Subject: Garden pool kit

Hello,

We sell garden goods through DIY stores. We need an above-ground steel wall swimming pool for families who have a lawn and don't want to dig. We expect to sell 8,000 kits a year. Three adults with hand tools should put one up in a day on levelled turf, without concrete or ground anchors.

The pool should hold at least 33 m³, at least 1 m deep. Our filter unit, sold separately, moves 6 m³/h and must turn all the water over within 7 hours. Everything has to stand on a plot 7.7 m square and stay under 1.5 m high, so that an adult can reach in. The kit travels on one pallet: 270 kg of goods at most, and no rigid piece longer than 1.6 m.

It stays full all season, in sun and chlorinated water. Parts fitted at 15 °C may reach 50 °C. Bathers will lean on the rim, so 300 N downward anywhere on it must leave no lasting bend. Nobody may sit or stand there. Edges and gaps should follow EN 16582.

The filter's two hoses have a 38 mm bore. Floating leaves must be collected, even with the water 25 mm low, must stay caught when the pump stops, and must be emptied without tools. Floor cleaners with 32 mm and 38 mm hose cuffs must connect too. The user should be able to aim the returning water 20° to any side, and its inlet must take a standard G1½ winter plug.

Our manufacturing partners cover the usual range for this trade: moulders, extruders, machine shops, foundries, sheet metal and coil lines, film welders, foam and rubber converters, tube benders, paint shops and fastener wholesalers.

Regards,
Purchasing, garden and leisure

---

## What the water asks for

At 6 m³/h, seven hours allow 42 m³, and the buyer wants at least 33 m³. I choose a wall 1320 mm high with the water 150 mm under its edge, so 1170 mm deep. A round pool may then measure 6.0 to 6.7 m. I take 6.4 m: π × 3.2² × 1.17 = 37.6 m³.

- Pressure at the floor: 9.81 × 1.17 = 11.5 kPa.
- Hoop pull at the wall's foot: 11.5 kPa × 3.2 m = 36.7 N per mm of height.
- Rim: 300 N down, anywhere.

## Main choices

| Question | Taken | Alternative | Why it loses |
|---|---|---|---|
| Plan | round | square, 5.3 m a side for 33 m³ | each metre of side is pushed out with ½ × 9.81 × 1.17² = 6.7 kN; it needs buttresses tied under the floor, which means digging |
| Wall sheet | 0.6 mm, 125 kg | 0.8 mm | adds 42 kg and brings the kit to 281 kg |
| Bays | 14, chord 1424 mm | 12 | chord 1656 mm, too long for the pallet |
| Seam | two rows of bolts, lap clamped between two bars | one row | the sheet bears about 1.9 kN a bolt (2.5 × 0.79 × 270 × 6 × 0.6), and the lowest would take 1.78 kN brim full |
| Leaf collector | box through the wall | unit hung in the water | its suction hose must climb over the rim and be primed |

## Closing the ring

The sheet carries 36.7 / 0.6 = 61 MPa, and 73 MPa between the bolt holes. DX51D has a tensile strength of at least 270 MPa. The ring balances itself, so nothing is anchored.

The ends lap by 60 mm. Sixty-four M6 bolts stand in two rows at a 40.5 mm pitch. The rows are 20 mm apart, and each keeps 20 mm to the nearest sheet end. The lowest two bolts carry the bottom 43.75 mm of wall: 36.0 × 43.75 = 1.58 kN, or 1.78 kN brim full. A single row would have almost nothing in reserve; shared by two, the load is 0.89 kN a bolt brim full, under half of what the sheet bears. The bolts are clinched flush in a 2 mm inner bar, so the liner meets no heads. A 3 mm bar lies outside. At 8 N m each bolt clamps with about 8 / (0.2 × 0.006) = 6.7 kN. Friction between the two sheets at 0.15 then gives about 1.0 kN a bolt, an estimate that a painted lap must confirm; if it falls short, the bolts carry the rest by bearing on the sheet.

## Sealing and holding the edges

The liner is 0.5 mm PVC film and only seals. Felt lies under it, and a 75 mm foam cove backs it in the corner. The liner's soft lip hangs over the wall. A PVC top profile with a 5.5 mm slot squeezes lip, film and wall, which together measure 6.1 mm.

The wall stands in a steel track of 14 lengths. Track and top profile are both 8.5 mm wide outside, so one joint plate design grips either. Each track connector has two stops, 9.5 mm over their outer faces. Profile ends stand 4 mm apart: 1432 mm of PVC grows about 0.10 mm/K, so 35 K takes 3.5 mm.

## A frame that keeps it round

Each upright, of 0.8 mm steel and 120 mm wide, ties a top plate to a bottom plate with three screws at each end. The top profile therefore can't lift. The upright's edges stand about 7.5 mm off the wall, too close for a finger.

Ledges 171 mm wide join the top plates into a polygon. Their 12 mm slots give each 4.8 mm screw 3.6 mm of play either way along the ledge. Both long edges are turned under and hemmed.

The ledges' cut ends need covering. An upper cap hooks under both inner edges, a lower cap comes up under the noses, and one screw draws them together. A foot snaps round each upright, and a web over a screw head keeps it down.

## Skimming, cleaning and return

The skimmer's mouth is 140 mm square, with the water line 15 mm above its middle. The pump lowers the level behind a floating flap, which leans back by up to 84°. Its edge then lies 66 mm under the water line. With the pool 25 mm low, 41 mm remain: 1.77 × 0.135 × 0.041^1.5 = 0.00198 m³/s, or 7.1 m³/h.

The flap reaches 137 mm out from the wall's inner face and the basket's rim begins at 145 mm, so the basket lifts past it. For floor cleaning, a plate with a stepped spigot lies on the basket.

The return's eyeball has a 25.4 mm bore, which gives 3.3 m/s at 6 m³/h, and swings 25°. Its lock ring screws into a G1½ socket, which is meant to take the winter plug once ring and eyeball are out.

## Materials and processes at 8,000 kits

| Pieces | Material | Process | What it asks of the shape |
|---|---|---|---|
| Wall | painted galvanised steel | coil cut and pierced flat, then curved | all holes from one datum |
| Uprights, ledges | painted galvanised steel | punched, roll formed | one section along the length |
| Joint plates, 224,000 | galvanised steel | progressive die | reliefs at tabs, a pilot hole |
| Seam bars | galvanised steel | cut flat | two rows of holes |
| Track | galvanised steel | channel, curved | constant section |
| Top profile | PVC | extruded, curved | even walls |
| Connectors, caps, feet, flap | PP, UV-stabilised | injection moulded | draft; windows or slides for hooks |
| Skimmer parts, basket, return body and nut, hose connector | ASA | moulded; pipe threads cut afterwards | steps that narrow along the pull |
| Eyeball, lock ring | PVC | moulded; ring threaded afterwards | parting at the ball's equator |
| Liner, seam strip | soft PVC | film cut, lip extruded; liner welded | 15 mm laps |
| Ground sheet | felt | cut flat | plain disc |
| Flap float; gaskets | PE foam; EPDM | steel-rule die | flat outlines |

Bought: foam cove, O-ring, M6 bolts, washers and cap nuts, and 4.8 mm tapping screws. The skimmer's screws are 316 because they stand in chlorinated water; the other fasteners are 304.

## Putting it up

1. Lay the bottom plates and connectors, and press in the track.
2. Unroll the wall into it and bolt the seam.
3. Hang the seam strip, lay the felt, stick on the cove, and tape the inner gaskets to the wall.
4. Hang the liner and press on the top profiles.
5. Screw on uprights with top plates, then ledges, caps and feet.
6. Fill. When the water stands 40 mm below the return's opening, cut the liner there and fit the return. Fit the skimmer when the water is as far below its own opening; nothing of its frame passes the liner, so it clamps the film before the mouth is cut.

## Verdicts and weak spots

| Target | Verdict |
|---|---|
| 33 m³, 1 m deep, 7 h | met: 37.6 m³, 1.17 m, 6.3 h |
| 7.7 m plot, 1.5 m high | met: 6.89 m over skimmer and caps, 1.355 m |
| 270 kg, 1.6 m pieces | met: 240 kg, 1.43 m |
| No concrete or anchors | met |
| Three adults, one day | to be tested; 230 screws and nuts |
| 15 to 50 °C | not shown at the profile joints: growth takes 3.5 of the 4 mm, and the 0.5 mm left has still to be set against the tolerances of cutting and laying; the profile's grip when warm is to be tested |
| 300 N anywhere on the rim | missed beside the caps, not yet shown elsewhere |
| EN 16582 | to be tested |
| 38 mm hoses, 32 and 38 mm cuffs, G1½ plug | met for hoses (38 mm spigots) and cuffs (a spigot stepped from 38 to 32 mm); the socket has only 11.5 mm of thread, so the fit of common plugs is to be tested |
| Leaves with water 25 mm low | 7.1 m³/h calculated; the flap's balance and closing are to be tested |
| Emptying without tools | met: lid and basket lift out |
| Jet aimed 20° | met: 25° |
| Full all season, in sun and chlorine | not shown: the PVC of liner and top profile needs a grade specified for both, and an ageing test |

- **Ledge nose:** it overhangs the flat top plate. 300 N right beside a cap gives an estimated 660 MPa and bends the sheet. On the inner edge at mid-bay the estimate is about 140 MPa, still to be tested. The nose at mid-bay, where both ends share the load, has yet to be worked out. Before release each upright needs a steel bracket that carries the noses on both sides of its cap, proved with 300 N there. Its shape in the room between the caps, and a fixing that the 0.8 mm upright can bear, have still to be worked out; the model doesn't have it.
- **Seam:** the sheet bears 1.9 / 0.89 = 2.1 times the load brim full, but only by calculation. Before release a painted lap must be pulled.
- **Return gaskets:** the middle one only backs the liner and is hardly squeezed. Ridges on flange and nut seal on the other two, which a leak test must confirm.
- **Return position:** it is straight under the skimmer, so the user must aim the jet sideways.
- **Lid:** it lies loose, so a child can lift it off the suction well. It must get a child-resistant catch that opens without tools; the model has none yet.
- **Bottom plates:** nothing stops them along the track, and their upright screws stand only 13 mm above the ground. The track needs a mark or stop for each plate, and a driver's room over turf must be tried.

design.py (build123d, millimetres) builds the pieces and their assembly, and ends with product, the parts list, where each made piece names the folder of its shop programs. Its other words: bodies: what moves as one, the first standing still; joins: how the copies of a body hold; joints: a tree, each at 0 in the pose drawn; after: joints that move first; holds_by: the pair that keeps a setting, or hand, or load; loose: taken away before the rest moves; stops: copies that meet at the end of a range; order: each copy with the way it comes from, and how far; show: about six seconds of the product at work; in_place: wound, tied or threaded where it sits; yearly: how many are made in a year; spec: the ratings, loads, sizes and flows of such a product; turn: leaves its place by turning. Part 1 of 2:

FILE: design.py
"""Round above-ground steel wall pool with skimmer and return. Ladder, filter with its hoses, and cleaner are units of their own."""
from math import cos, degrees, radians, sin, tan

from build123d import *


# ---- Wall
R, HEIGHT, BAYS = 3200, 1320, 14  # R is the wall's inner face
BAY = 360 / BAYS
WALL_T, LAP = 0.6, 60  # the ends lap behind the far upright
LAP_STEP = WALL_T + 0.1  # the last quarter of the wall stands out by sheet and paint, to pass over its start
BOLTS, BOLT_LOW, BOLT_PITCH, ROW_PITCH = 32, 23.5, 40.5, 20  # two rows of 32, each 20 from the nearest sheet end
BOLT_D, BOLT_L, BOLT_HOLE, WASHER_D, WASHER_T = 6, 14, 6.6, 12, 1.6  # M6, tightened to 8 N m; the lowest two share 1.6 kN
BAR_W, BAR_END, BAR_T, STUD_BAR_T = 45, 8, 3, 2  # the lap is clamped between two bars; the bolts are clinched flush in the inner one
BOLT_ZS = [BOLT_LOW + BOLT_PITCH * i for i in range(BOLTS)]
BOLT_XS = [-ROW_PITCH / 2, ROW_PITCH / 2]

# ---- Liner. It is drawn dry: cut a little small, it hangs clear of the seam until the water stretches it onto the wall.
FILM, WELD, COVE = 0.5, 15, 75  # film, lap of its welds, and the slope at the wall's foot
STAND_OFF = STUD_BAR_T + FILM
LIP_T, LIP_DROP, LIP_SLOT = STAND_OFF, 30, 1  # the lip slips over the wall; the top profile then squeezes its legs onto both faces
LENGTHS = 4  # the lip is laid in lengths under 6 m
STRIP_W, STRIP_TAIL, STRIP_HOLE = LAP + 30, 55, WASHER_D - 0.4  # its holes are stretched over the top washers
LIP_ARC = (360 - degrees((STRIP_W + 10) / R)) / LENGTHS  # the lip stops at the seam, to leave room for lap and strip in the profile's slot
FELT, FELT_R, COVE_BACK = 2, R - 8, R - 10  # the felt butts against the bottom plates, and the cove clears their folds
LINER_R, LIP_R, LIP = R - STAND_OFF - FILM, R + LIP_SLOT / 2, (LIP_SLOT + 2 * LIP_T, LIP_DROP + LIP_T, LIP_T)
COVE_TOP, WELD_STEP = COVE + R - LINER_R, FILM + 0.05

# ---- Bottom track, its connector, and the top profile
RAIL_W, RAIL_H = 8.5, 16  # track and profile are alike outside, so that the plates grip both
TRACK_T, TRACK_GAP, LINK_STOP = 0.8, 10, 9.5  # pushed home to the connectors' stops, the ring takes the wall; it slides open if need be
PROFILE_T, PROFILE_GAP = 1.5, 4  # its slot is 0.6 narrower than lip, wall and liner together; the gap lets it grow in the sun
LINK_L, LINK_HALF, LINK_IN, LINK_BARB_X = 70, RAIL_W / 2 + 2.2, RAIL_W / 2 + 0.35, 18
BARB, SNAP_PLAY = 0.8, 0.5  # how far a barb reaches over its edge, and stands off it
TRACK_ARC, PROFILE_ARC = (BAY - degrees(gap / R) for gap in (TRACK_GAP, PROFILE_GAP))

# ---- Upright. Pieces at an upright have x along the wall, y = 0 on its inner face and -y outward.
POST_HALF, POST_BACK, POST_FRONT = 59.5, -7.5, -49  # middle of the sheet; no finger passes between its edges and the wall
POST_RIB_HALF, POST_RIB, FACET = 17, 6, 23  # a raised middle, and corners cut off at 45 degrees
POST_T, POST_BEND = 0.8, 2.5
SCREW_Z, SPARE_Z = 11, 70  # a fourth hole marks the top end
SCREW_HEAD, CLEAR, PILOT, STEEL_PILOT = 9.1, 5.5, 3.8, 4.1  # 4.8 mm tapping screws, and their holes in plastic and steel
POST_SIDE = POST_FRONT + POST_RIB + FACET
POST_RIGHT = [(POST_RIB_HALF, POST_FRONT), (POST_RIB_HALF + POST_RIB, POST_FRONT + POST_RIB), (POST_HALF - FACET, POST_FRONT + POST_RIB), (POST_HALF, POST_SIDE), (POST_HALF, POST_BACK)]
POST_LINE = [(-x, y) for x, y in POST_RIGHT[::-1]] + POST_RIGHT
POST_SCREWS = [(0, POST_FRONT, 0), *((s * (POST_HALF - FACET / 2), POST_SIDE - FACET / 2, s * 45) for s in (-1, 1))]  # x, y, facing

# ---- Joint plate
PLATE_T, PLATE_W, PLATE_FRONT, PLATE_CORNER = 2, 148, -92, 12
PLATE_BEND, K_FACTOR, SLIT, COLLAR = 2, 0.38, 2, 1.4  # each screw hole has a drawn collar
HOOK_ROOT, HOOK_L, LEAN = 4.6, 12, 8  # the folded edge leans in and springs the leg of track or profile by 0.2
GRIP_ROOT, GRIP_L, GRIP_X = -3.6, 11, 14  # and two tabs lean in from the other side
TAB_W, TAB_L, PIN_Y, PIN_HOLE = 14, 15, -34, 6
TAB_ROOT = POST_T / 2 + PLATE_T + PLATE_BEND
FOLDS = [  # middle of the root (x, y), the way the flat tab points, width, straight length, angle, screw hole
    (0, HOOK_ROOT, 180, PLATE_W, HOOK_L, 90 + LEAN, False),
    *((x, GRIP_ROOT, 0, TAB_W, GRIP_L, 90 + LEAN, False) for x in (-GRIP_X, GRIP_X)),
    *((x - TAB_ROOT * sin(radians(a)), y + TAB_ROOT * cos(radians(a)), a, TAB_W, TAB_L, 90, True) for x, y, a in POST_SCREWS)]

# ---- Ledge. u runs along it from the joint, v across it toward the water; z = 0 lies on the top plate.
LEDGE_IN, LEDGE_OUT, NOSE_R, NOSE_DROP, BACK_DROP = 22, -148, 28, 40, 26
LEDGE_T, LEDGE_END = 0.8, 8
RETURN_W, HEM, HEM_R = 11, 7, 0.8  # both edges turn under and end in a hem, so that fingers meet no cut steel
LEDGE_SCREWS, SLOT_L = [(24, -34), (36, -90)], 12  # (u, v)
VALLEY, RIB = 14, 4  # the screws lie in two valleys between the ribs
CHORD, APOTHEM = 2 * R * sin(radians(BAY / 2)), R * cos(radians(BAY / 2))
LEDGE_L = round(CHORD) - 2 * LEDGE_END
LEDGE_SLOTS = [(s * (CHORD / 2 - u), v) for u, v in LEDGE_SCREWS for s in (-1, 1)]
LEDGE_LINE = [(LEDGE_IN - RETURN_W, -BACK_DROP), (LEDGE_IN, -BACK_DROP), (LEDGE_IN, RIB),
              *(p for _, v in LEDGE_SCREWS for p in ((v + VALLEY + RIB, RIB), (v + VALLEY, 0), (v - VALLEY, 0), (v - VALLEY - RIB, RIB))),
              (LEDGE_OUT, RIB), (LEDGE_OUT, -NOSE_DROP), (LEDGE_OUT + RETURN_W, -NOSE_DROP)]
LEDGE_BENDS = [1.5, 3, *[2] * 8, NOSE_R, 1.5]  # inside radii

# ---- Caps and foot
SHELL, DRAFT, ROOT = 2.5, 2, 1  # wall, draft and inside radius of the mouldings
CAP_HALF, CAP_R, CAP_Y, CAP_BACK = 103, 150, -28, 30  # in plan: half width, front arc and its centre, back edge
CAP_TOP, CAP_LOW, CAP_BACK_LOW = 26, -60, -BACK_DROP - 10
CAP_CROWN_R, CAP_FALL, CAP_NOSE, CAP_EDGE, CAP_CORNER = 85, 11, 34, 8, 15
DISH_R, DISH = 47, 2
CAP_HOOK, HOOK_PLAY, CAP_RIB_X, PIN_TIP = 8, 0.5, 55, -4
BOSS_Y, BOSS_Z, BOSS_D, TOWER_R, TRAY_BACK = -135, -2, 9.6, (11, 8.5), -5
FOOT_ROWS = [(0, 92, -45, 110), (16, 90, -44, 107), (36, 85, -39, 94), (52, 77, -31, 70), (62, 65, -22, 44)]  # z, half width, middle y, half depth
FOOT_BACK, FOOT_PLAY, FOOT_RIB_X, FOOT_WEB = -4.5, 0.3, 30, 1.5
WEB_Y, WEB_HOLE = POST_FRONT - POST_T / 2 - FOOT_PLAY, SCREW_HEAD + 2 * FOOT_PLAY

# ---- Skimmer and return, on the far side beside the seam
SKIMMER_AT, WATER_Z, RETURN_Z = 4.7, HEIGHT - 150, 750  # degrees from the seam; heights on the wall
SKIMMER_Z = WATER_Z - 15
MOUTH, MOUTH_R, WALL_OPENING, WALL_HOLE = 140, 2, 143, 8  # the gaskets reach over the wall's cut edges
FLANGE, FLANGE_DEPTH, SKIN, SCREW_PITCH = 190, 16, 3, 56  # four screws along each side of the flange
GASKET_T, GASKET_CORNER, GASKET_HOLE = 3, 4, 5  # the skimmer's gaskets are of 40 Shore A; each is squeezed to STAND_OFF, by 17%
WELL_Y, WELL_R, SEAT_Z = -225, 88, -85  # the well lies beyond the flap's reach
CUP_R, CUP_Z, OUTLET_R, OUTLET_Z = 68, -182, 26.7, -206
FRAME_FACE, TRIM_SEAT, TRIM_T, RIM_T, NOTCH = -8, -13.5, 2.5, 2, 30
FLAP_T, FLAP_W, FLAP_H, FLAP_STOP = 3, 135, 132, 6
FLAP_PIN, PIN_REACH, PIVOT_Y, LEG_W, LEG_L, LEG_SLIT = 4.5, 3.5, -66.5, 4, 42, 4.5
FLOAT, FLOAT_CORNER, FLOAT_Y, FLOAT_BARB = (120, 40, 8), 4, 108, 1.5
FLAP_LEAN = 84  # degrees, until the float's pocket lies on the throat's floor
BASKET_RIM, BASKET_R, BASKET_FLOOR_R, BASKET_H, BASKET_T = 80, 62, 46, 80, 2
BASKET_SLOTS, SLOT_W, SLOT_R, KNOB_R, KNOB_Z = 30, 4.4, 32, (13, 9), -15
FINGER_R, LID_RINGS = 14, (35, 60)  # the lid's hole is too wide to trap a finger
PIPE_D, PIPE_PITCH, CORED_BORE, PIPE_BORE = 47.8, 2.309, 44.9, 40  # G1 1/2 to ISO 228
RELIEF_D, RELIEF, RUN_OUT = 44.4, 4, 3.5
HOSE_D, HOSE_L, BEAD, BEAD_L = 38, 40, 0.8, 8  # spigot for 38 mm pool hose, with a bead ahead of the clamp
SMALL_HOSE_D, CUFF_L = 32, 28  # the vacuum plate takes the cuff of a 38 or a 32 mm cleaner hose
CONNECTOR_D, CONNECTOR_THREAD, HUB_L, GRIP_RIBS = 62, 22, 8, 6
O_BORE, O_CORD, O_SEAT_D = 44, 3, 49.2  # the connector's O-ring lies in the thread's relief and is squeezed by 20%
RETURN_HOLE, RETURN_D, RETURN_FLOOR, RETURN_RIM, RETURN_COLLAR, RETURN_THREAD, NUT_L = 49, 80, -4, -9, 4, 29, 16
RING_T, RIDGE_R, RIDGE = STAND_OFF, 31, 0.5  # ridges on flange and nut bite 20% into the gaskets under them, and then the broad faces seat; the middle gasket backs the liner
SOCKET_Z, LOCK_D, LOCK_L, LOCK_GAP = -19, 56, 12, 1  # the return's G1 1/2 socket takes the lock ring, or a standard winter plug
EYE_D, EYE_BORE, EYE_L, EYE_Z, EYE_SEAT, SEAT_R, AIM = 38, 25.4, 27, -10, 20, 17.3, 25  # the eyeball, the slope and lip of its seats, and its swing
FLANGE_SCREWS = [(i * SCREW_PITCH, j * SCREW_PITCH) for i in (-1.5, -0.5, 0.5, 1.5) for j in (-1.5, -0.5, 0.5, 1.5) if 1.5 in (abs(i), abs(j))]
FLANGE_FACE, LINER_FACE = WALL_T + STAND_OFF, LINER_R - R
SHOULDER, ROOF, LID_R = FLANGE_FACE + FLANGE_DEPTH, MOUTH / 2 + SKIN, WELL_R + 1
PIVOT_Z, CATCH, TRIM = FLANGE_FACE + FLAP_PIN / 2, TRIM_SEAT - TRIM_T - 0.3, FLANGE - 2 * RIM_T - 0.6
FRAME_TOP, SEAL_Z = CATCH - 3.5, OUTLET_Z + RELIEF

# ---- Heights above the ground
WALL_Z, BAND_Z = PLATE_T + TRACK_T, FELT + COVE_TOP
RIM_Z = WALL_Z + HEIGHT
TOP_Z = RIM_Z + LIP_T + PROFILE_T + PLATE_T
POST_L = TOP_Z - 2 * PLATE_T
POST_HOLES = [(*screw, z) for screw in POST_SCREWS for z in (SCREW_Z, POST_L - SCREW_Z)] + [(*POST_SCREWS[0], POST_L - SPARE_Z)]
LAP_OUT, BAR_L = LAP_STEP + WALL_T, BOLT_ZS[-1] - BOLT_LOW + 2 * BAR_END
STRIP_IN, STRIP_OUT, STRIP_TOP = -STUD_BAR_T - FILM / 2, LAP_OUT + BAR_T + FILM / 2, HEIGHT + FILM / 2
STRIP_LINE = [(STRIP_IN, RAIL_H + 1), (STRIP_IN, STRIP_TOP), (LAP_OUT + FILM, STRIP_TOP), (STRIP_OUT, BOLT_ZS[-1] + BAR_END + 1), (STRIP_OUT, HEIGHT - STRIP_TAIL)]

BASE, UP_FROM, DOWN_FROM = (Align.CENTER, Align.CENTER, Align.MIN), (Align.CENTER, Align.MIN), (Align.CENTER, Align.MAX)


def section(line, radii, t):
    """Sheet t thick along a middle line, with these inside radii at its corners."""
    with BuildSketch() as sketch:
        with BuildLine():
            FilletPolyline(line, radius=[r + t / 2 for r in radii])
        trace(line_width=t)
    return sketch.sketch


def turned(outline):
    """An outline of (r, z) turned about z; a third number rounds that corner."""
    with BuildPart() as part:
        with BuildSketch(Plane.XZ) as sketch:
            Polygon([corner[:2] for corner in outline], align=None)
            for r, z, radius in (corner for corner in outline if len(corner) == 3):
                fillet(sketch.vertices().sort_by_distance((r, z))[0], radius)
        revolve(axis=Axis.Z)
    return part.part


def curved_channel(w, h, t, angle, legs, r=R):
    """A channel with its back on z = 0 and its legs up (1) or down (-1), curved round the pool from +x."""
    with BuildPart() as part:
        with BuildSketch(Plane.XZ):
            with Locations((r, legs * h / 2)):
                Rectangle(w, h)
            with Locations((r, legs * (h / 2 + t))):
                Rectangle(w - 2 * t, h, mode=Mode.SUBTRACT)
        revolve(axis=Axis.Z, revolution_arc=angle)
    return part.part


def lapped_ring(r, t, lap, step):
    """Sheet curved on radius r. Its ends lap at +y, where the last quarter stands out by the step."""
    half_lap = degrees(lap / 2 / r)
    with BuildSketch() as sketch:
        with BuildLine():
            for face in (r, r + t):
                CenterArc((0, 0), face, 90 - half_lap, 270 + half_lap)
                Line((face, 0), (face, step))
                CenterArc((0, step), face, 0, 90 + half_lap)
            for y, angle in ((0, 90 - half_lap), (step, 90 + half_lap)):
                Line([Vector(0, y) + Vector(face, 0).rotate(Axis.Z, angle) for face in (r, r + t)])
        make_face()
    return sketch.sketch


def openings(size, hole):
    """What is cut from wall and liner for skimmer and return; z = 0 is the wall's lower edge."""
    with BuildPart() as part:
        with BuildSketch(Plane.XZ.offset(R)):
            with Locations((0, SKIMMER_Z)):
                RectangleRounded(size, size, MOUTH_R)
                with Locations(FLANGE_SCREWS):
                    Circle(hole / 2)
            with Locations((0, RETURN_Z)):
                Circle(RETURN_HOLE / 2)
        extrude(amount=10, both=True)
    return Rot(0, 0, 180 + SKIMMER_AT) * part.part


# ---- Wall and frame
def make_wall():
    with BuildPart() as part:
        extrude(lapped_ring(R, WALL_T, LAP, LAP_STEP), HEIGHT, dir=(0, 0, 1))
        with BuildSketch(Plane.XZ.offset(-R)):
            with Locations([(x, z) for z in BOLT_ZS for x in BOLT_XS]):
                Circle(BOLT_HOLE / 2)
        extrude(amount=5, both=True, mode=Mode.SUBTRACT)
        add(openings(WALL_OPENING, WALL_HOLE), mode=Mode.SUBTRACT)
    return part.part


def bar(t, hole):
    with BuildPart() as part:
        with BuildSketch():
            Rectangle(BAR_L, BAR_W)
            with GridLocations(BOLT_PITCH, ROW_PITCH, BOLTS, 2):
                Circle(hole / 2, mode=Mode.SUBTRACT)
        extrude(amount=t)
    return part.part


def make_seam_bar():
    return bar(BAR_T, BOLT_HOLE)


def make_stud_bar():
    return bar(STUD_BAR_T, BOLT_D)


def make_track():
    return curved_channel(RAIL_W, RAIL_H, TRACK_T, TRACK_ARC, 1)


def make_top_profile():
    return curved_channel(RAIL_W, RAIL_H, PROFILE_T, PROFILE_ARC, -1)


def link_windows():
    with BuildPart() as part:
        with BuildSketch():
            with GridLocations(2 * LINK_BARB_X, 0, 2, 1):
                Rectangle(12, 2 * LINK_IN + 0.8)
        extrude(amount=PLATE_T + RAIL_H + SNAP_PLAY, taper=0.6)
    return part.part


def make_track_connector():
    catch, reach = PLATE_T + RAIL_H + SNAP_PLAY, RAIL_W / 2 - BARB
    top = catch + 3
    with BuildPart() as part:
        with BuildSketch():
            Rectangle(LINK_L, 2 * LINK_HALF)
        extrude(amount=top, taper=0.8)
        with BuildSketch(Plane.XY.offset(PLATE_T)):
            Rectangle(2 * LINK_L, 2 * LINK_IN)
        extrude(amount=top, taper=-0.6, mode=Mode.SUBTRACT)
        with Locations((0, 0, PLATE_T)), GridLocations(LINK_STOP - 1.5, 0, 2, 1):  # a stop for each track's end, lower than the wall's edge
            Box(1.5, 2 * LINK_IN + 1, TRACK_T - 0.1, align=BASE)
        with BuildSketch(Plane.YZ.offset(-LINK_BARB_X), Plane.YZ.offset(LINK_BARB_X)):  # barbs over the track's legs, each above a window
            Polygon((reach, catch), (LINK_IN + 0.5, catch), (LINK_IN + 0.5, top), (LINK_IN + 0.3, top), (reach, catch + 0.6), align=None)
            mirror(about=Plane.YZ)
        extrude(amount=5, both=True)
        add(link_windows(), mode=Mode.SUBTRACT)
    return part.part


def on_plate(u, v):
    """Where a point of the right-hand ledge lies on the joint plate."""
    return Vector(u, v).rotate(Axis.Z, BAY / 2)


def allowance(angle):
    return radians(angle) * (PLATE_BEND + K_FACTOR * PLATE_T)


PLATE_HOLES = [(s * on_plate(u, v).X, on_plate(u, v).Y) for u, v in LEDGE_SCREWS for s in (-1, 1)]


def make_joint_plate():  # one design for top and bottom
    holes = [Pos(x, y) for x, y in PLATE_HOLES]
    with BuildPart() as part:
        with BuildSketch() as blank:
            with Locations((0, HOOK_ROOT)):
                Rectangle(PLATE_W, HOOK_ROOT - PLATE_FRONT, align=DOWN_FROM)
            fillet(blank.vertices().group_by(Axis.Y)[0], PLATE_CORNER)
            with Locations((0, PIN_Y)):
                Circle(PIN_HOLE / 2, mode=Mode.SUBTRACT)
            for x, y, way, w, length, angle, _ in FOLDS[1:]:  # windows from which the tabs are bent, with round reliefs
                with Locations(Location((x, y), way)):
                    Rectangle(w + 2 * SLIT, SLIT, align=DOWN_FROM, mode=Mode.SUBTRACT)
                    RectangleRounded(w + 2 * SLIT, allowance(angle) + length + SLIT, SLIT / 2, align=DOWN_FROM, mode=Mode.SUBTRACT)
                    with GridLocations(w + SLIT, 0, 2, 1):
                        Circle(SLIT / 2, mode=Mode.SUBTRACT)
        extrude(amount=PLATE_T)
        for x, y, way, w, length, angle, screwed in FOLDS:
            root = Location((x, y), way)
            centre = root * Pos(0, 0, PLATE_T + PLATE_BEND)
            with BuildSketch(Plane(root * Rot(90, 0, 0))):
                Rectangle(w, PLATE_T, align=UP_FROM)
            revolve(axis=Axis(centre * Rot(0, -90, 0)), revolution_arc=angle)
            face = centre * Rot(-angle, 0, 0) * Pos(0, 0, -PLATE_BEND - PLATE_T)
            with BuildSketch(Plane(face)) as tab:
                Rectangle(w, length, align=DOWN_FROM)
                if w < PLATE_W:
                    fillet(tab.vertices().group_by(Axis.Y)[0], SLIT / 2)
            extrude(amount=PLATE_T)
            if screwed:
                holes.append(face * Pos(0, PLATE_BEND - SCREW_Z))
        with Locations(holes):
            Cylinder((STEEL_PILOT + PLATE_T) / 2, PLATE_T + COLLAR, align=BASE)
            Cylinder(STEEL_PILOT / 2, PLATE_T + COLLAR, align=BASE, mode=Mode.SUBTRACT)
    return part.part


def make_upright():
    with BuildPart() as part:
        extrude(section(POST_LINE, [POST_BEND] * 8, POST_T), POST_L, dir=(0, 0, 1))
        with Locations([Location((x, y, z), (0, 0, a)) * Rot(90, 0, 0) for x, y, a, z in POST_HOLES]):
            Cylinder(CLEAR / 2, 3 * POST_T, mode=Mode.SUBTRACT)
    return part.part


def make_ledge():
    with BuildPart() as part:
        with BuildSketch(Plane.YZ):
            add(section(LEDGE_LINE, LEDGE_BENDS, LEDGE_T))
            for (v, z), back in ((LEDGE_LINE[0], 1), (LEDGE_LINE[-1], -1)):
                rise = 2 * HEM_R + LEDGE_T
                with BuildLine():
                    ThreePointArc((v, z), (v - back * rise / 2, z + rise / 2), (v, z + rise))
                    Line((v, z + rise), (v + back * HEM, z + rise))
                trace(line_width=LEDGE_T)
        extrude(amount=LEDGE_L / 2, both=True)
        with BuildSketch():
            with Locations(LEDGE_SLOTS):
                SlotOverall(SLOT_L, CLEAR)
        extrude(amount=LEDGE_T, both=True, mode=Mode.SUBTRACT)
    return part.part

# ---- Caps and foot, in UV-stabilised PP
def cap_body(inset):
    """The cap as a solid, inset from its outside: a dished dome with a round nose, cut to width and to the ledges' backs."""
    top, r, half = CAP_TOP - inset, CAP_R - inset, CAP_HALF - inset
    back, lean = (CAP_BACK - inset) / cos(radians(BAY / 2)), (CAP_TOP - CAP_FALL - CAP_LOW) * tan(radians(DRAFT))
    corner = back + half * tan(radians(BAY / 2))
    with BuildPart() as part:
        with BuildSketch(Plane(origin=(0, CAP_Y, 0), x_dir=(0, -1, 0), z_dir=(-1, 0, 0))):
            with BuildLine():
                FilletPolyline((0, top - DISH), (DISH_R - 5, top - DISH), (DISH_R + 5, top), (CAP_CROWN_R, top), (r - lean, top - CAP_FALL), (r, CAP_LOW),
                               radius=[30 + inset, 30 - inset, 200 - inset, CAP_NOSE - inset])
                Polyline((r, CAP_LOW), (0, CAP_LOW), (0, top - DISH))
            make_face()
        revolve(axis=Axis((0, CAP_Y, 0), (0, 0, 1)))
        with BuildSketch(Plane.XY.offset(CAP_LOW)) as plan:
            Polygon((-half, -2 * CAP_R), (half, -2 * CAP_R), (half, corner), (0, back), (-half, corner), align=None)
            fillet(plan.vertices().group_by(Axis.Y)[-1], CAP_CORNER - inset)
            fillet(plan.vertices().sort_by_distance((0, back))[0], 4 * CAP_CORNER + inset)
        extrude(amount=100, taper=DRAFT, mode=Mode.INTERSECT)
        walls = [f for f in part.faces() if abs(f.normal_at().Z - sin(radians(DRAFT))) < 1e-3 and f.center().Y > CAP_Y - CAP_R / 2]
        edges = [e for f in walls for e in f.edges()]
        fillet([e for e in edges if edges.count(e) == 1 and e.center().Z > CAP_LOW + 1], CAP_EDGE - inset)
    return part.part

def ledge_rooms():
    """What the cap's sides leave free for the two ledges; a hook stays under the inner edge of each."""
    top, under, inner, outer = RIB + LEDGE_T, -BACK_DROP - HOOK_PLAY, LEDGE_IN + 1, LEDGE_OUT - 1
    with BuildPart() as part:
        with BuildSketch(Plane.YZ.offset(CAP_HALF)) as side:
            Polygon((outer - 2, CAP_LOW - 1), (CAP_R, CAP_LOW - 1), (CAP_R, CAP_BACK_LOW), (inner - CAP_HOOK - 0.3, CAP_BACK_LOW),
                    (inner - CAP_HOOK, under), (inner, under), (inner, top), (outer, top), align=None)
            fillet(side.vertices().sort_by_distance((outer, top))[0], NOSE_R)
        extrude(amount=38, both=True)
    right = Rot(0, 0, BAY / 2) * part.part
    return [right, mirror(right, Plane.YZ)]


def make_upper_cap():
    with BuildPart() as inside:  # two ribs, the screw's boss, and the pin that finds the top plate
        with BuildSketch(Plane.XY.offset(RIB + LEDGE_T + 2)):
            with GridLocations(2 * CAP_RIB_X, 0, 2, 1):
                Rectangle(1.2, 3 * CAP_R)
        extrude(amount=CAP_TOP, taper=-0.5)
        with Locations((0, BOSS_Y, BOSS_Z)):
            Cone(BOSS_D / 2, BOSS_D / 2 + 0.3, 30, align=BASE)
            Cone(PILOT / 2 + 0.1, PILOT / 2 - 0.2, 30, align=BASE, mode=Mode.SUBTRACT)
        with Locations((0, PIN_Y, PIN_TIP)):
            Cone(1.8, 2.1, 30, align=BASE)
        add(cap_body(SHELL / 2), mode=Mode.INTERSECT)
    with BuildPart() as part:
        add(cap_body(0))
        add([cap_body(SHELL), *ledge_rooms()], mode=Mode.SUBTRACT)
        with BuildSketch(Plane.XY.offset(CAP_BACK_LOW)):  # the skirt is short on the water side
            Rectangle(2 * CAP_R, CAP_R, align=UP_FROM)
        extrude(amount=CAP_LOW, mode=Mode.SUBTRACT)
        add(inside.part)
    return part.part


def post_outline(play, back):
    """The upright's outside with play, closed at y = back."""
    with BuildSketch() as sketch:
        Polygon([(-POST_HALF, back - POST_T / 2 - play), *POST_LINE[1:-1], (POST_HALF, back - POST_T / 2 - play)], align=None)
        offset(amount=POST_T / 2 + play, kind=Kind.INTERSECTION)
    return sketch.sketch


def tray_outline(inset):
    with BuildSketch() as sketch:
        with Locations((0, CAP_Y)):
            Circle(CAP_R - inset)
        with Locations((0, CAP_BACK - inset)):
            Rectangle(2 * (CAP_HALF - inset), 2 * CAP_R, align=DOWN_FROM, mode=Mode.INTERSECT)
        fillet(sketch.vertices().group_by(Axis.Y)[0], CAP_EDGE - inset)
    return sketch.sketch


def make_lower_cap():  # its rim rises inside the upper cap and bears under the ledges' noses
    rim, tower = -NOSE_DROP - CAP_LOW, BOSS_Z - CAP_LOW
    with BuildPart() as part:
        extrude(tray_outline(0), -SHELL)
        extrude(tray_outline(SHELL + 0.3), rim, taper=DRAFT)
        extrude(tray_outline(2 * SHELL + 0.3), rim, taper=-0.5, mode=Mode.SUBTRACT)
        fillet(part.edges(Select.LAST).group_by(Axis.Z)[0], ROOT)
        with BuildSketch(Plane.XY.offset(-SHELL)):
            with Locations((0, TRAY_BACK)):
                Rectangle(2 * CAP_R, CAP_R, align=UP_FROM)
        extrude(amount=rim + SHELL, taper=-1, mode=Mode.SUBTRACT)
        extrude(post_outline(0.6, 0), -SHELL, mode=Mode.SUBTRACT)  # it meets the upright before the upper cap's pin takes load
        with Locations((0, BOSS_Y, 0)):
            Cone(*TOWER_R, tower, align=BASE)
        fillet(part.edges(Select.LAST).sort_by(Axis.Z)[0], ROOT)
        with Locations((0, BOSS_Y, -SHELL)):
            Cone(*(r - SHELL for r in TOWER_R), tower, align=BASE, mode=Mode.SUBTRACT)
            Cylinder(CLEAR / 2, 2 * tower, align=BASE, mode=Mode.SUBTRACT)
    return part.part


def foot_body(inset):
    """The foot's dome as a solid, inset from its outside."""
    with BuildPart() as part:
        for (z, half, y, depth), flatness in zip(FOOT_ROWS, (0, 0.1, 0.5, 0.8, 1)):
            with BuildSketch(Plane.XY.offset(z - inset * flatness)):
                with Locations((0, y)):
                    Ellipse(half - inset * (1 - flatness / 2), depth - inset * (1 - flatness / 2))
        loft()
    return part.part


def make_foot():
    side, catch = POST_HALF + POST_T / 2, POST_BACK + SNAP_PLAY
    with BuildPart() as ribs:  # two ribs stand on the bottom plate and against the upright, and bear a tread or a kick
        with BuildSketch(Plane.XY.offset(PLATE_T)):
            with Locations((0, POST_FRONT + POST_RIB - POST_T / 2 - FOOT_PLAY - 0.3)), GridLocations(2 * FOOT_RIB_X, 0, 2, 1):
                Rectangle(1, 2 * side, align=DOWN_FROM)
            with Locations((0, WEB_Y)):  # a web between them slips over the head of the upright's middle screw, which holds the foot down
                Rectangle(2 * FOOT_RIB_X, FOOT_WEB, align=DOWN_FROM)
        extrude(amount=FOOT_ROWS[-1][0], taper=-0.5)
        with Locations(Location((0, WEB_Y, PLATE_T + SCREW_Z), (90, 0, 0))):
            Cylinder(WEB_HOLE / 2, 4 * FOOT_WEB, mode=Mode.SUBTRACT)
        add(foot_body(SHELL / 2), mode=Mode.INTERSECT)
    with BuildPart() as part:
        add(foot_body(0))
        add(foot_body(SHELL), mode=Mode.SUBTRACT)
        add(ribs.part)
        with BuildSketch():  # room for upright and wall; two barbs with lead-ins snap behind the upright's edges
            Polygon((0, catch), (side - BARB, catch), (side - BARB, catch + 0.6), (side + 0.5, FOOT_BACK), (2 * side, FOOT_BACK), (2 * side, 100), (0, 100), align=None)
            mirror(about=Plane.YZ)
            add(post_outline(FOOT_PLAY, catch))
        extrude(amount=100, mode=Mode.SUBTRACT)
    return part.part


# ---- Liner, of soft PVC film
def floor_shape(inset):
    """The liner's floor as a solid, inset from its underside: flat, up the cove, and on by the lap of its weld."""
    r, shift, top = LINER_R - inset, inset * tan(radians(22.5)), COVE_TOP + WELD + inset
    return turned([(0, inset), (LINER_R - COVE - shift, inset), (r, COVE + shift), (r, top), (0, top)])


def make_liner_floor():
    with BuildPart() as part:
        add(floor_shape(0))
        add(floor_shape(FILM), mode=Mode.SUBTRACT)
    return part.part


def make_liner_side():  # it leaves the works whole; its openings are cut on site, once the water holds it on the wall
    with BuildPart() as part:
        extrude(Location((0, 0, BAND_Z - WALL_Z), (0, 0, 180)) * lapped_ring(LINER_R, FILM, WELD, WELD_STEP), RIM_Z - BAND_Z, dir=(0, 0, 1))
        add(openings(MOUTH, GASKET_HOLE), mode=Mode.SUBTRACT)
    return part.part


def make_liner_lip():  # hangs the liner on the wall's edge, where the top profile pinches it
    return curved_channel(*LIP, LIP_ARC, -1, LIP_R)


def make_seam_strip():  # hangs from the top nuts, over the wall and down across the stud bar and the wall's cut end
    with BuildPart() as part:
        extrude(Plane.YZ * section(STRIP_LINE, [FILM] * 3, FILM), STRIP_W / 2, both=True)
        with Locations([Location((x, STRIP_OUT, BOLT_ZS[-1]), (90, 0, 0)) for x in BOLT_XS]):
            Cylinder(STRIP_HOLE / 2, 2 * FILM, mode=Mode.SUBTRACT)
    return part.part


def make_ground_sheet():
    with BuildPart() as part:
        Cylinder(FELT_R, FELT, align=BASE)
    return part.part


def make_foam_cove():  # fills the corner under the liner, and bridges track, plates and connectors
    recess = RAIL_H + 4
    with BuildPart() as part:
        with BuildSketch(Plane.XZ):
            Polygon((LINER_R - COVE, 0), (COVE_BACK, 0), (COVE_BACK, recess), (R, recess), (R, COVE_TOP), align=None)
        revolve(axis=Axis.Z, revolution_arc=BAY)
    return part.part


# ---- Skimmer and return. The body stands upright; the flat pieces have y up and z outward from the wall's inner face.
def barrel(z):
    """All that lies inside the wall's curve, taken z further out."""
    return Pos(0, 0, -R) * Rot(90, 0, 0) * Cylinder(R + z, 2 * FLANGE, mode=Mode.PRIVATE)


def well_room():
    top = FLANGE / 2
    return Pos(0, WELL_Y) * turned([(0, top), (WELL_R - 2.6, top), (WELL_R - 5.8, SEAT_Z, ROOT), (CUP_R - SKIN, SEAT_Z, SKIN), (CUP_R - 5 - SKIN, CUP_Z, SKIN), (0, CUP_Z)])


def throat_room():
    with BuildPart() as part:
        with BuildSketch(Plane.XZ):
            RectangleRounded(MOUTH, MOUTH, MOUTH_R)
        extrude(amount=-WELL_Y - WELL_R / 2, taper=0.5)
    return part.part


def flange_pockets():
    """What is cored from the flanges of body and frame, so that they press the gaskets with narrow lands, and with a ring round each screw."""
    with BuildSketch() as sketch:
        RectangleRounded(FLANGE - 2 * SKIN, FLANGE - 2 * SKIN, 1)
        RectangleRounded(2 * ROOF, 2 * ROOF, MOUTH_R + SKIN, mode=Mode.SUBTRACT)
        with Locations((0, PIVOT_Y)):  # the land goes round the seats of the flap's pins
            RectangleRounded(MOUTH + 2 * PIN_REACH + 2 * SKIN, FLAP_PIN + 2 * SKIN, SKIN, mode=Mode.SUBTRACT)
        for angle in (0, 90):
            with Locations(Rot(0, 0, angle)), GridLocations(SCREW_PITCH, 0, 4, 1):
                Rectangle(1.6, FLANGE, mode=Mode.SUBTRACT)
        with Locations(FLANGE_SCREWS):
            Circle(BOSS_D / 2, mode=Mode.SUBTRACT)
    return sketch.sketch


def make_skimmer_body():  # its outer faces taper both ways from the throat's roof; its flange is curved to the wall
    top = FLANGE / 2
    with BuildPart() as part:
        with Locations((0, WELL_Y)):
            add(turned([(0, top), (WELL_R - 0.4, top), (WELL_R, ROOF), (WELL_R - 2.8, SEAT_Z - SKIN, SKIN), (CUP_R, SEAT_Z - SKIN, ROOT), (CUP_R - 5, CUP_Z - SKIN, 2 * SKIN),
                        (OUTLET_R + 0.2, CUP_Z - SKIN, ROOT), (OUTLET_R, OUTLET_Z), (0, OUTLET_Z)]))
        with BuildSketch(Plane.XY.offset(ROOF)) as flange:
            Rectangle(FLANGE + 2, SHOULDER + SKIN + 1, align=DOWN_FROM)
        extrude(amount=top - ROOF, taper=1)
        extrude(flange.sketch, -top - ROOF, taper=0.55)
        with BuildSketch(Plane.XY.offset(ROOF)):  # the throat
            Polygon((-ROOF - 0.8, -FLANGE_FACE), (-ROOF + 1, WELL_Y), (ROOF - 1, WELL_Y), (ROOF + 0.8, -FLANGE_FACE), align=None)
        extrude(amount=-2 * ROOF + 0.5, taper=0.55)
        add(Rot(90, 0, 0) * barrel(FLANGE_FACE), mode=Mode.SUBTRACT)
        with BuildSketch(Plane.XZ):  # the flange takes the screws in blind holes
            add(flange_pockets())
            with Locations(FLANGE_SCREWS):
                Circle(PILOT / 2 + 0.1)
            with Locations((0, PIVOT_Y - 0.2)):  # and is cored behind the pins' seats
                Rectangle(MOUTH + 2 * PIN_REACH + 0.6, SKIN)
        extrude(amount=SHOULDER, taper=0.55, mode=Mode.SUBTRACT)
        add([throat_room(), well_room()], mode=Mode.SUBTRACT)
        with BuildSketch(Plane.YZ):  # seats for the flap's pins, which the gasket closes
            with Locations((0, PIVOT_Y)):
                SlotCenterToCenter(2 * PIVOT_Z, FLAP_PIN + 0.5)
        extrude(amount=MOUTH / 2 + PIN_REACH + 0.4, both=True, mode=Mode.SUBTRACT)
        with Locations((0, WELL_Y)):  # G1 1/2, behind the O-ring's seat and its lead-in
            seat = O_SEAT_D / 2
            add(turned([(0, OUTLET_Z), (seat + 0.6, OUTLET_Z), (seat + 0.04, OUTLET_Z + 1), (seat, SEAL_Z), (PIPE_D / 2, SEAL_Z), (PIPE_D / 2, CUP_Z), (0, CUP_Z)]), mode=Mode.SUBTRACT)
    return part.part


def gasket(outline, t):
    """Flat rubber at its free thickness, as it lies curved on the wall."""
    with BuildPart() as part:
        extrude(outline, 2 * t, both=True)
        add(barrel(t), mode=Mode.INTERSECT)
        add(barrel(0), mode=Mode.SUBTRACT)
    return part.part


def make_skimmer_gasket():
    with BuildSketch() as outline:
        RectangleRounded(FLANGE, FLANGE, GASKET_CORNER)
        RectangleRounded(MOUTH, MOUTH, MOUTH_R, mode=Mode.SUBTRACT)
        with Locations(FLANGE_SCREWS):
            Circle(GASKET_HOLE / 2, mode=Mode.SUBTRACT)
    return gasket(outline.sketch, GASKET_T)


def make_return_gasket():  # as broad as flange and nut
    with BuildSketch() as outline:
        Circle(RETURN_D / 2)
        Circle(RETURN_HOLE / 2, mode=Mode.SUBTRACT)
    return gasket(outline.sketch, RING_T)


def frame_windows():
    with BuildPart() as part:
        with BuildSketch():
            with PolarLocations(FLANGE / 2 - RIM_T - 1.2, 4):
                Rectangle(3.4, 19)
        extrude(amount=CATCH - BARB, taper=0.6)
    return part.part


def make_skimmer_frame():  # nothing of it passes the liner, so that it can be clamped before the mouth is cut
    inside, barb = FLANGE / 2 - RIM_T, TRIM / 2 - BARB
    with BuildPart() as part:
        with BuildSketch(Plane.XY.offset(LINER_FACE)):  # a tray for the screw heads, curved to the liner
            RectangleRounded(FLANGE, FLANGE, 6)
        extrude(amount=FRAME_TOP - LINER_FACE, taper=0.6)
        add(barrel(LINER_FACE), mode=Mode.INTERSECT)
        add(extrude(flange_pockets(), FRAME_FACE, mode=Mode.PRIVATE) - barrel(LINER_FACE - 1), mode=Mode.SUBTRACT)
        with BuildSketch(Plane.XY.offset(FRAME_FACE)):
            RectangleRounded(2 * inside, 2 * inside, 4)
        extrude(amount=FRAME_TOP - FRAME_FACE, taper=-0.6, mode=Mode.SUBTRACT)
        fillet(part.edges(Select.LAST).group_by(Axis.Z)[-1], ROOT)
        with Locations(FLANGE_SCREWS):
            Cylinder(CLEAR / 2, -2 * FRAME_FACE, mode=Mode.SUBTRACT)
        with BuildSketch(Plane.XY.offset(FRAME_FACE)):  # the trim's seat, round the mouth
            RectangleRounded(2 * ROOF, 2 * ROOF, MOUTH_R + SKIN)
        extrude(amount=TRIM_SEAT - FRAME_FACE, taper=0.6)
        with BuildSketch():
            RectangleRounded(MOUTH, MOUTH, MOUTH_R)
        extrude(amount=FRAME_TOP, taper=-0.6, mode=Mode.SUBTRACT)
        with BuildSketch(Plane.XY.offset(LINER_FACE - SKIN)):  # a tongue stops the flap upright
            with Locations((0, ROOF)):
                RectangleRounded(20, ROOF - PIVOT_Y - FLAP_H + FLAP_STOP, MOUTH_R, align=DOWN_FROM)
        extrude(amount=SKIN)
        with BuildSketch(Plane.XY.offset(FRAME_FACE)):  # two notches let a finger behind the trim
            with Locations((0, -SCREW_PITCH)), GridLocations(FLANGE, 0, 2, 1):
                Rectangle(4 * RIM_T, NOTCH)
        extrude(amount=FRAME_TOP - FRAME_FACE, taper=-3, mode=Mode.SUBTRACT)
        add(frame_windows(), mode=Mode.SUBTRACT)
        with BuildSketch(Plane.XZ, Plane.YZ):  # barbs for the trim, ramped both ways, each above a window
            Polygon((barb, CATCH - BARB), (barb, CATCH - BARB - 0.5), (inside + 0.1, FRAME_TOP), (inside + 1, FRAME_TOP), (inside + 1, CATCH + inside + 1 - TRIM / 2), align=None)
            mirror(about=Plane.YZ)
        extrude(amount=8, both=True)
    return part.part


def make_skimmer_trim():
    with BuildPart() as part:
        with BuildSketch():
            RectangleRounded(TRIM, TRIM, 4)
            RectangleRounded(MOUTH + 1, MOUTH + 1, 2, mode=Mode.SUBTRACT)
        extrude(amount=TRIM_T)
        chamfer(part.faces().sort_by(Axis.Z)[0].inner_wires()[0].edges(), 1.5)
    return part.part


def flap_windows():
    with BuildPart() as part:
        with BuildSketch(Plane.XY.offset(-FLAP_T / 2)):
            with Locations((0, FLOAT_Y)), GridLocations(0, FLOAT[1] - 3, 1, 2):
                Rectangle(23, 3.4)
        extrude(amount=FLAP_T + FLOAT[2], taper=0.6)
    return part.part


def make_weir_flap():
    half, catch = FLOAT[1] / 2, FLAP_T / 2 + FLOAT[2]
    with BuildPart() as part:
        with BuildSketch() as plate:
            with Locations((0, FLAP_H)):
                Rectangle(FLAP_W, FLAP_H + FLAP_PIN / 2, align=DOWN_FROM)
            fillet(plate.vertices().group_by(Axis.Y)[-1], 4)
            with GridLocations(FLAP_W - 2 * LEG_W - LEG_SLIT, 0, 2, 1):  # the pins stand on legs that spring, so that the flap goes in and out through the fitted frame
                SlotOverall(2 * LEG_L, LEG_SLIT, rotation=90, mode=Mode.SUBTRACT)
        extrude(amount=FLAP_T / 2, both=True)
        root, tip, r = FLAP_W / 2, MOUTH / 2 + PIN_REACH, FLAP_PIN / 2
        add([Rot(0, angle, 0) * turned([(0, root), (r, root), (r, tip - 0.8), (r - 0.8, tip), (0, tip)]) for angle in (90, -90)])
        with BuildSketch(Plane.XY.offset(-FLAP_T / 2)):  # a nose meets the frame's tongue
            with Locations((0, FLAP_H - 0.5)):
                Rectangle(2 * FLAP_STOP, 2.2, align=DOWN_FROM)
        extrude(amount=LINER_FACE - PIVOT_Z + FLAP_T / 2, taper=1)
        for grow, taper, mode in ((3, 1, Mode.ADD), (-0.8, -0.6, Mode.SUBTRACT)):  # a pocket that squeezes the float
            with BuildSketch(Plane.XY.offset(FLAP_T / 2)):
                with Locations((0, FLOAT_Y)):
                    RectangleRounded(FLOAT[0] + grow, FLOAT[1] + grow, FLOAT_CORNER + grow / 2)
            extrude(amount=FLOAT[2] + 2, taper=taper, mode=mode)
            fillet(part.edges(Select.LAST).group_by(Axis.Z)[0], ROOT)
        with BuildSketch(Plane.YZ.shift_origin((0, FLOAT_Y, 0))):  # barbs over the float, each above a window
            Polygon((half - FLOAT_BARB, catch), (half + 0.5, catch), (half + 0.5, catch + 2), (half - 0.2, catch + 2), (half - FLOAT_BARB, catch + 0.6), align=None)
            mirror(about=Plane.YZ)
        extrude(amount=10, both=True)
        add(flap_windows(), mode=Mode.SUBTRACT)
    return part.part


def make_flap_float():  # closed-cell foam
    with BuildPart() as part:
        with BuildSketch():
            RectangleRounded(*FLOAT[:2], FLOAT_CORNER)
        extrude(amount=FLOAT[2])
    return part.part


def basket_room():
    floor, wall = BASKET_T - BASKET_H, BASKET_T - 0.4
    return turned([(0, BASKET_T), (BASKET_R - wall, BASKET_T), (BASKET_FLOOR_R - wall, floor, ROOT), (KNOB_R[0], floor, ROOT), (KNOB_R[1], KNOB_Z, SKIN), (0, KNOB_Z)])


def make_basket():  # heavier than water; it is lifted by the hollow knob in its middle, which a hole vents
    with BuildPart() as part:
        add(turned([(0, BASKET_T), (BASKET_RIM, BASKET_T), (BASKET_RIM, 0), (BASKET_R, 0, ROOT), (BASKET_FLOOR_R, -BASKET_H, SKIN),
                    (KNOB_R[0] - BASKET_T, -BASKET_H, SKIN), (KNOB_R[1] - BASKET_T, KNOB_Z - BASKET_T, ROOT), (0, KNOB_Z - BASKET_T)]))
        add(basket_room(), mode=Mode.SUBTRACT)
        with BuildSketch(Plane.XY.offset(-BASKET_H)):
            with PolarLocations(SLOT_R, BASKET_SLOTS):
                Rectangle(BASKET_R - SLOT_R + 2, SLOT_W, align=(Align.MIN, Align.CENTER))
        extrude(amount=BASKET_H + KNOB_Z, taper=0.6, mode=Mode.SUBTRACT)
        Cylinder(SLOT_W / 2, BASKET_H, mode=Mode.SUBTRACT)
    return part.part

def make_vacuum_plate():  # it lies on the basket's rim while the floor is cleaned, and is lifted out for skimming
    ring, large, small, step = BASKET_R - BASKET_T - 1, HOSE_D / 2, SMALL_HOSE_D / 2, SKIN + HUB_L + CUFF_L
    with BuildPart() as part:
        add(turned([(large - 2.2, 0), (ring - 1.9, 0, ROOT), (ring - 1.7, -5), (ring - 0.2, -5), (ring, 0), (BASKET_RIM, 0), (BASKET_RIM, SKIN),
                    (large + 0.3, SKIN, ROOT), (large - 0.3, step), (small + 0.25, step + SKIN), (small - 0.25, step + CUFF_L),
                    (small - 2.6, step + CUFF_L), (small - 2.2, step + 2), (large - 2.8, step - 1)]))
        with BuildSketch(Plane.XY.offset(SKIN)):  # ribs bear the pump's suction
            with PolarLocations(large - 1, GRIP_RIBS):
                Rectangle(BASKET_RIM - large - 3, 1.8, align=(Align.MIN, Align.CENTER))
        extrude(amount=HUB_L, taper=1)
    return part.part


def make_skimmer_lid():  # a ring centres it in the well, and its finger hole vents it
    ring = WELL_R - 3.6
    with BuildPart() as part:
        add(turned([(FINGER_R, 0), (ring - 1.7, 0, ROOT), (ring - 1.5, -6), (ring - 0.2, -6), (ring, 0, ROOT), (LID_R, 0), (LID_R, SHELL), (FINGER_R + 0.1, SHELL)]))
        for r in LID_RINGS:
            add(turned([(r - 1.5, SHELL), (r + 1.5, SHELL), (r + 0.7, SHELL + 0.8), (r - 0.7, SHELL + 0.8)]))
    return part.part

def pipe_thread(root, start, length, draft=0):  # all pipe threads are cut after moulding
    """Outline of a G1 1/2 thread: a relief or collar of diameter root from the shoulder at z = 0, and on to its chamfered end."""
    return [(root / 2 + draft, 0), (root / 2, start), (PIPE_D / 2, start), (PIPE_D / 2, length - 1.5), (PIPE_D / 2 - 1.5, length)]


def spigot(z, way):
    """Outline of the hose spigot, from its root at z over its bead and round its tip into its bore."""
    r, tip = HOSE_D / 2, z + way * HOSE_L
    return [(r, z + way * 0.5), (r, tip - way * (BEAD_L + 1)), (r + BEAD, tip - way * BEAD_L), (r - 0.8, tip), (r - 3.1, tip), (r - 2.5, z - way * SKIN)]


def make_hose_connector():
    r, hub = CONNECTOR_D / 2, HOSE_D / 2 + BEAD + 0.2
    with BuildPart() as part:
        add(turned([(HOSE_D / 2 - 2.4, 0), (PIPE_BORE / 2, 0), (PIPE_BORE / 2 + 0.2, CONNECTOR_THREAD), *pipe_thread(RELIEF_D, RELIEF, CONNECTOR_THREAD)[::-1],
                    (r, 0), (r, -SKIN), (hub + 0.1, -SKIN), (hub, -SKIN - HUB_L), *spigot(-SKIN - HUB_L, -1)]))
        with BuildSketch(Plane.XY.offset(-SKIN)):  # ribs for the hand
            with PolarLocations(r - 1, GRIP_RIBS):
                Rectangle(r - HOSE_D / 2, 2.2, align=(Align.MAX, Align.CENTER))
        extrude(amount=1 - HUB_L, taper=1)
    return part.part


def ridge(way):
    """Outline of the sealing ridge on a face at z = 0, from outside in."""
    return [(RIDGE_R + 1.2, 0), (RIDGE_R + 0.6, way * RIDGE), (RIDGE_R - 0.6, way * RIDGE), (RIDGE_R - 1.2, 0)]


def seat_depth(r):
    """How far from the eyeball's centre the cone of a seat has this radius."""
    return (EYE_D / 2 - r * cos(radians(EYE_SEAT))) / sin(radians(EYE_SEAT))


def make_return_body():  # its collar centres the gaskets, and its threads run out without reliefs, which would notch it
    r, bore, thread, core = RETURN_D / 2, PIPE_BORE / 2, PIPE_D / 2, CORED_BORE / 2 - 0.1
    end, run_out = RETURN_THREAD - SKIN, RETURN_FLOOR - RUN_OUT
    with BuildPart() as part:
        add(turned([(bore, end), (bore + 0.45, RETURN_FLOOR), (core, RETURN_FLOOR), (core + 0.05, run_out), (thread, run_out), (thread, SOCKET_Z),
                    (OUTLET_R, SOCKET_Z, ROOT), (OUTLET_R + 0.3, RETURN_FLOOR, ROOT), (r - SKIN, RETURN_FLOOR, ROOT), (r - SKIN + 0.2, RETURN_RIM), (r - 0.2, RETURN_RIM, ROOT), (r, 0),
                    *ridge(1), *pipe_thread(RETURN_HOLE - 0.5, RETURN_COLLAR, RETURN_THREAD, 0.05), *spigot(RETURN_THREAD, 1)]))
        with BuildSketch(Plane.XY.offset(RETURN_FLOOR)):  # ribs to hold it by while the nut is tightened
            with PolarLocations(r - SKIN / 2, GRIP_RIBS):
                Rectangle(r - OUTLET_R, 2.2, align=(Align.MAX, Align.CENTER))
        extrude(amount=RETURN_RIM - RETURN_FLOOR, taper=1)
        with BuildSketch(Plane.XY.offset(RETURN_FLOOR)):  # the eyeball sits on the ends of six ribs in the bore
            with PolarLocations(SEAT_R, GRIP_RIBS):
                Rectangle(bore + 1 - SEAT_R, 2, align=(Align.MIN, Align.CENTER))
        extrude(amount=end + 1 - RETURN_FLOOR, taper=-0.55)
        add(turned([(0, EYE_Z), (bore, EYE_Z + seat_depth(bore)), (SEAT_R - 1, EYE_Z + seat_depth(SEAT_R - 1)), (0, EYE_Z + seat_depth(SEAT_R - 1))]), mode=Mode.SUBTRACT)
    return part.part


def make_return_eyeball():  # a finger in its bore turns the jet along the wall
    r = EYE_BORE / 2
    with BuildPart() as part:
        Sphere(EYE_D / 2)
        add(turned([(r, 0), (r + 0.15, EYE_L / 2), (EYE_D, EYE_L / 2), (EYE_D, -EYE_L / 2), (r + 0.15, -EYE_L / 2)]), mode=Mode.INTERSECT)
    return part.part


def make_lock_ring():  # it clamps the eyeball before its head seats
    r, bore, centre = LOCK_D / 2, EYE_D / 2 + 0.5, EYE_Z - SOCKET_Z + LOCK_GAP
    lip = centre - seat_depth(SEAT_R)
    with BuildPart() as part:
        add(turned([(SEAT_R, lip), (bore, centre - seat_depth(bore)), (bore + 0.1, LOCK_L), *pipe_thread(RELIEF_D, RELIEF, LOCK_L)[::-1], (r, 0), (r - 0.15, -HUB_L, ROOT),
                    (r - SKIN + 0.4, -HUB_L, ROOT), (r - SKIN + 0.2, -SKIN, ROOT), (SEAT_R + SKIN + lip, -SKIN)]))
        with BuildSketch():  # ribs for the hand
            with PolarLocations(r, 2 * GRIP_RIBS):
                Rectangle(SKIN, SKIN)
        extrude(amount=ROOT - HUB_L, taper=1)
    return part.part


def make_return_nut():
    r = RETURN_D / 2
    with BuildPart() as part:
        add(turned([(PIPE_D / 2, 0), *ridge(-1)[::-1], (r, 0), (r - 0.1, SKIN), (OUTLET_R + 0.2, SKIN), (OUTLET_R, NUT_L), (PIPE_D / 2, NUT_L)]))
        with BuildSketch(Plane.XY.offset(SKIN)):  # ribs for the hand
            with PolarLocations(r - 1, GRIP_RIBS):
                Rectangle(r - OUTLET_R, SKIN, align=(Align.MAX, Align.CENTER))
        extrude(amount=NUT_L - SKIN - 1, taper=1)
    return part.part


# ---- Bought fasteners and O-ring
def make_tapping_screw(length):
    with BuildPart() as part:
        add(turned([(0, -length), (0.5, -length), (2.4, 3.8 - length), (2.4, 0), (SCREW_HEAD / 2, 0), (SCREW_HEAD / 2, 2.3), (3.05, 4), (0, 4)]))
        with Locations((0, 0, 1.8)):
            for a in (0, 90):
                Box(4.6, 1, 3, rotation=(0, 0, a), align=BASE, mode=Mode.SUBTRACT)
    return part.part


def make_seam_bolt():
    r = BOLT_D / 2
    return turned([(0, 0), (r, 0), (r, BOLT_L - 0.6), (r - 0.6, BOLT_L), (0, BOLT_L)])


def make_seam_washer():
    return turned([(3.2, 0), (WASHER_D / 2, 0), (WASHER_D / 2, WASHER_T), (3.2, WASHER_T)])


def make_cap_nut():
    with BuildPart() as part:
        with BuildSketch():
            RegularPolygon(5, 6, major_radius=False)
        extrude(amount=4.8)
        Cylinder(4.75, 7.25, align=BASE)
        with Locations((0, 0, 7.25)):
            Sphere(4.75)
        Cylinder(3, 7.2, align=BASE, mode=Mode.SUBTRACT)
    return part.part


def make_o_ring():
    with BuildPart() as part:
        Torus((O_BORE + O_CORD) / 2, O_CORD / 2)
    return part.part


# ---- Places
POSTS = [Rot(0, 0, k * BAY) * Pos(0, -R, 0) for k in range(BAYS)]
TOPS = [post * Pos(0, 0, TOP_Z) for post in POSTS]
MIDDLES = [Rot(0, 0, (k + 0.5) * BAY) for k in range(BAYS)]
COVES = [Pos(0, LAP_STEP if k < BAYS // 4 else 0, FELT) * at for k, at in enumerate(MIDDLES)]  # they follow the wall's last quarter
SEAM = [Pos(x, R, WALL_Z + z) * Rot(-90, 0, 0) for z in BOLT_ZS for x in BOLT_XS]
BARS = Pos(0, R, WALL_Z + BOLT_LOW) * Rot(-90, 0, 0) * Rot(0, 0, -90) * Pos(BAR_L / 2 - BAR_END, 0)
STUD_Z = -STUD_BAR_T - BAR_W ** 2 / 8 / R  # the flat bar meets the curved wall with its edges
WASHERS = [at * Pos(0, 0, LAP_OUT + BAR_T) for at in SEAM]
BODY = Rot(0, 0, 180 + SKIMMER_AT) * Pos(0, -R, WALL_Z + SKIMMER_Z)
WELL, SKIMMER = BODY * Pos(0, WELL_Y), BODY * Rot(90, 0, 0)
RETURN, FLAP = SKIMMER * Pos(0, RETURN_Z - SKIMMER_Z), SKIMMER * Pos(0, PIVOT_Y, PIVOT_Z)
NOZZLE = RETURN * Pos(0, 0, LINER_FACE - RING_T)
GASKET_ZS = [WALL_T / 2 - GASKET_T, WALL_T / 2]  # between liner and wall, and outside the wall
RING_ZS = [-RING_T, WALL_T, LINER_FACE - RING_T]  # the same, and under the return's flange

if __name__ == "__main__":
    plate, track, connector, upright, ledge, profile = make_joint_plate(), make_track(), make_track_connector(), make_upright(), make_ledge(), make_top_profile()
    upper_cap, lower_cap, foot, cove, lip = make_upper_cap(), make_lower_cap(), make_foot(), make_foam_cove(), make_liner_lip()
    skimmer_gasket, return_gasket, bolt, washer, cap_nut = make_skimmer_gasket(), make_return_gasket(), make_seam_bolt(), make_seam_washer(), make_cap_nut()
    frame_screw, cap_screw, skimmer_screw = (make_tapping_screw(length) for length in (9.5, 19, 25))
    assembly = Compound(children=[
        *[at * plate for at in POSTS],  # Joint plate
        *[at * Rot(0, 180, 0) * plate for at in TOPS],  # Joint plate
        *[Rot(0, 0, k * BAY - 90 - TRACK_ARC / 2) * Pos(0, 0, PLATE_T) * track for k in range(BAYS)],  # Track
        *[at * Pos(0, 0.1 - R, 0) * connector for at in MIDDLES],  # Track connector
        BARS * Pos(0, 0, STUD_Z) * make_stud_bar(),  # Stud bar-1
        *[at * Pos(0, 0, STUD_Z) * bolt for at in SEAM],  # Seam bolt
        BARS * Pos(0, 0, LAP_OUT) * make_seam_bar(),  # Seam bar-1
        *[at * washer for at in WASHERS],  # Seam washer
        *[at * Pos(0, 0, WASHER_T) * cap_nut for at in WASHERS],  # Cap nut
        Pos(0, R, WALL_Z) * make_seam_strip(),  # Seam strip-1
        make_ground_sheet(),  # Ground sheet-1
        *[at * cove for at in COVES],  # Foam cove
        Pos(0, 0, FELT) * make_liner_floor(),  # Liner floor-1
        Pos(0, 0, WALL_Z) * make_liner_side(),  # Liner side-1
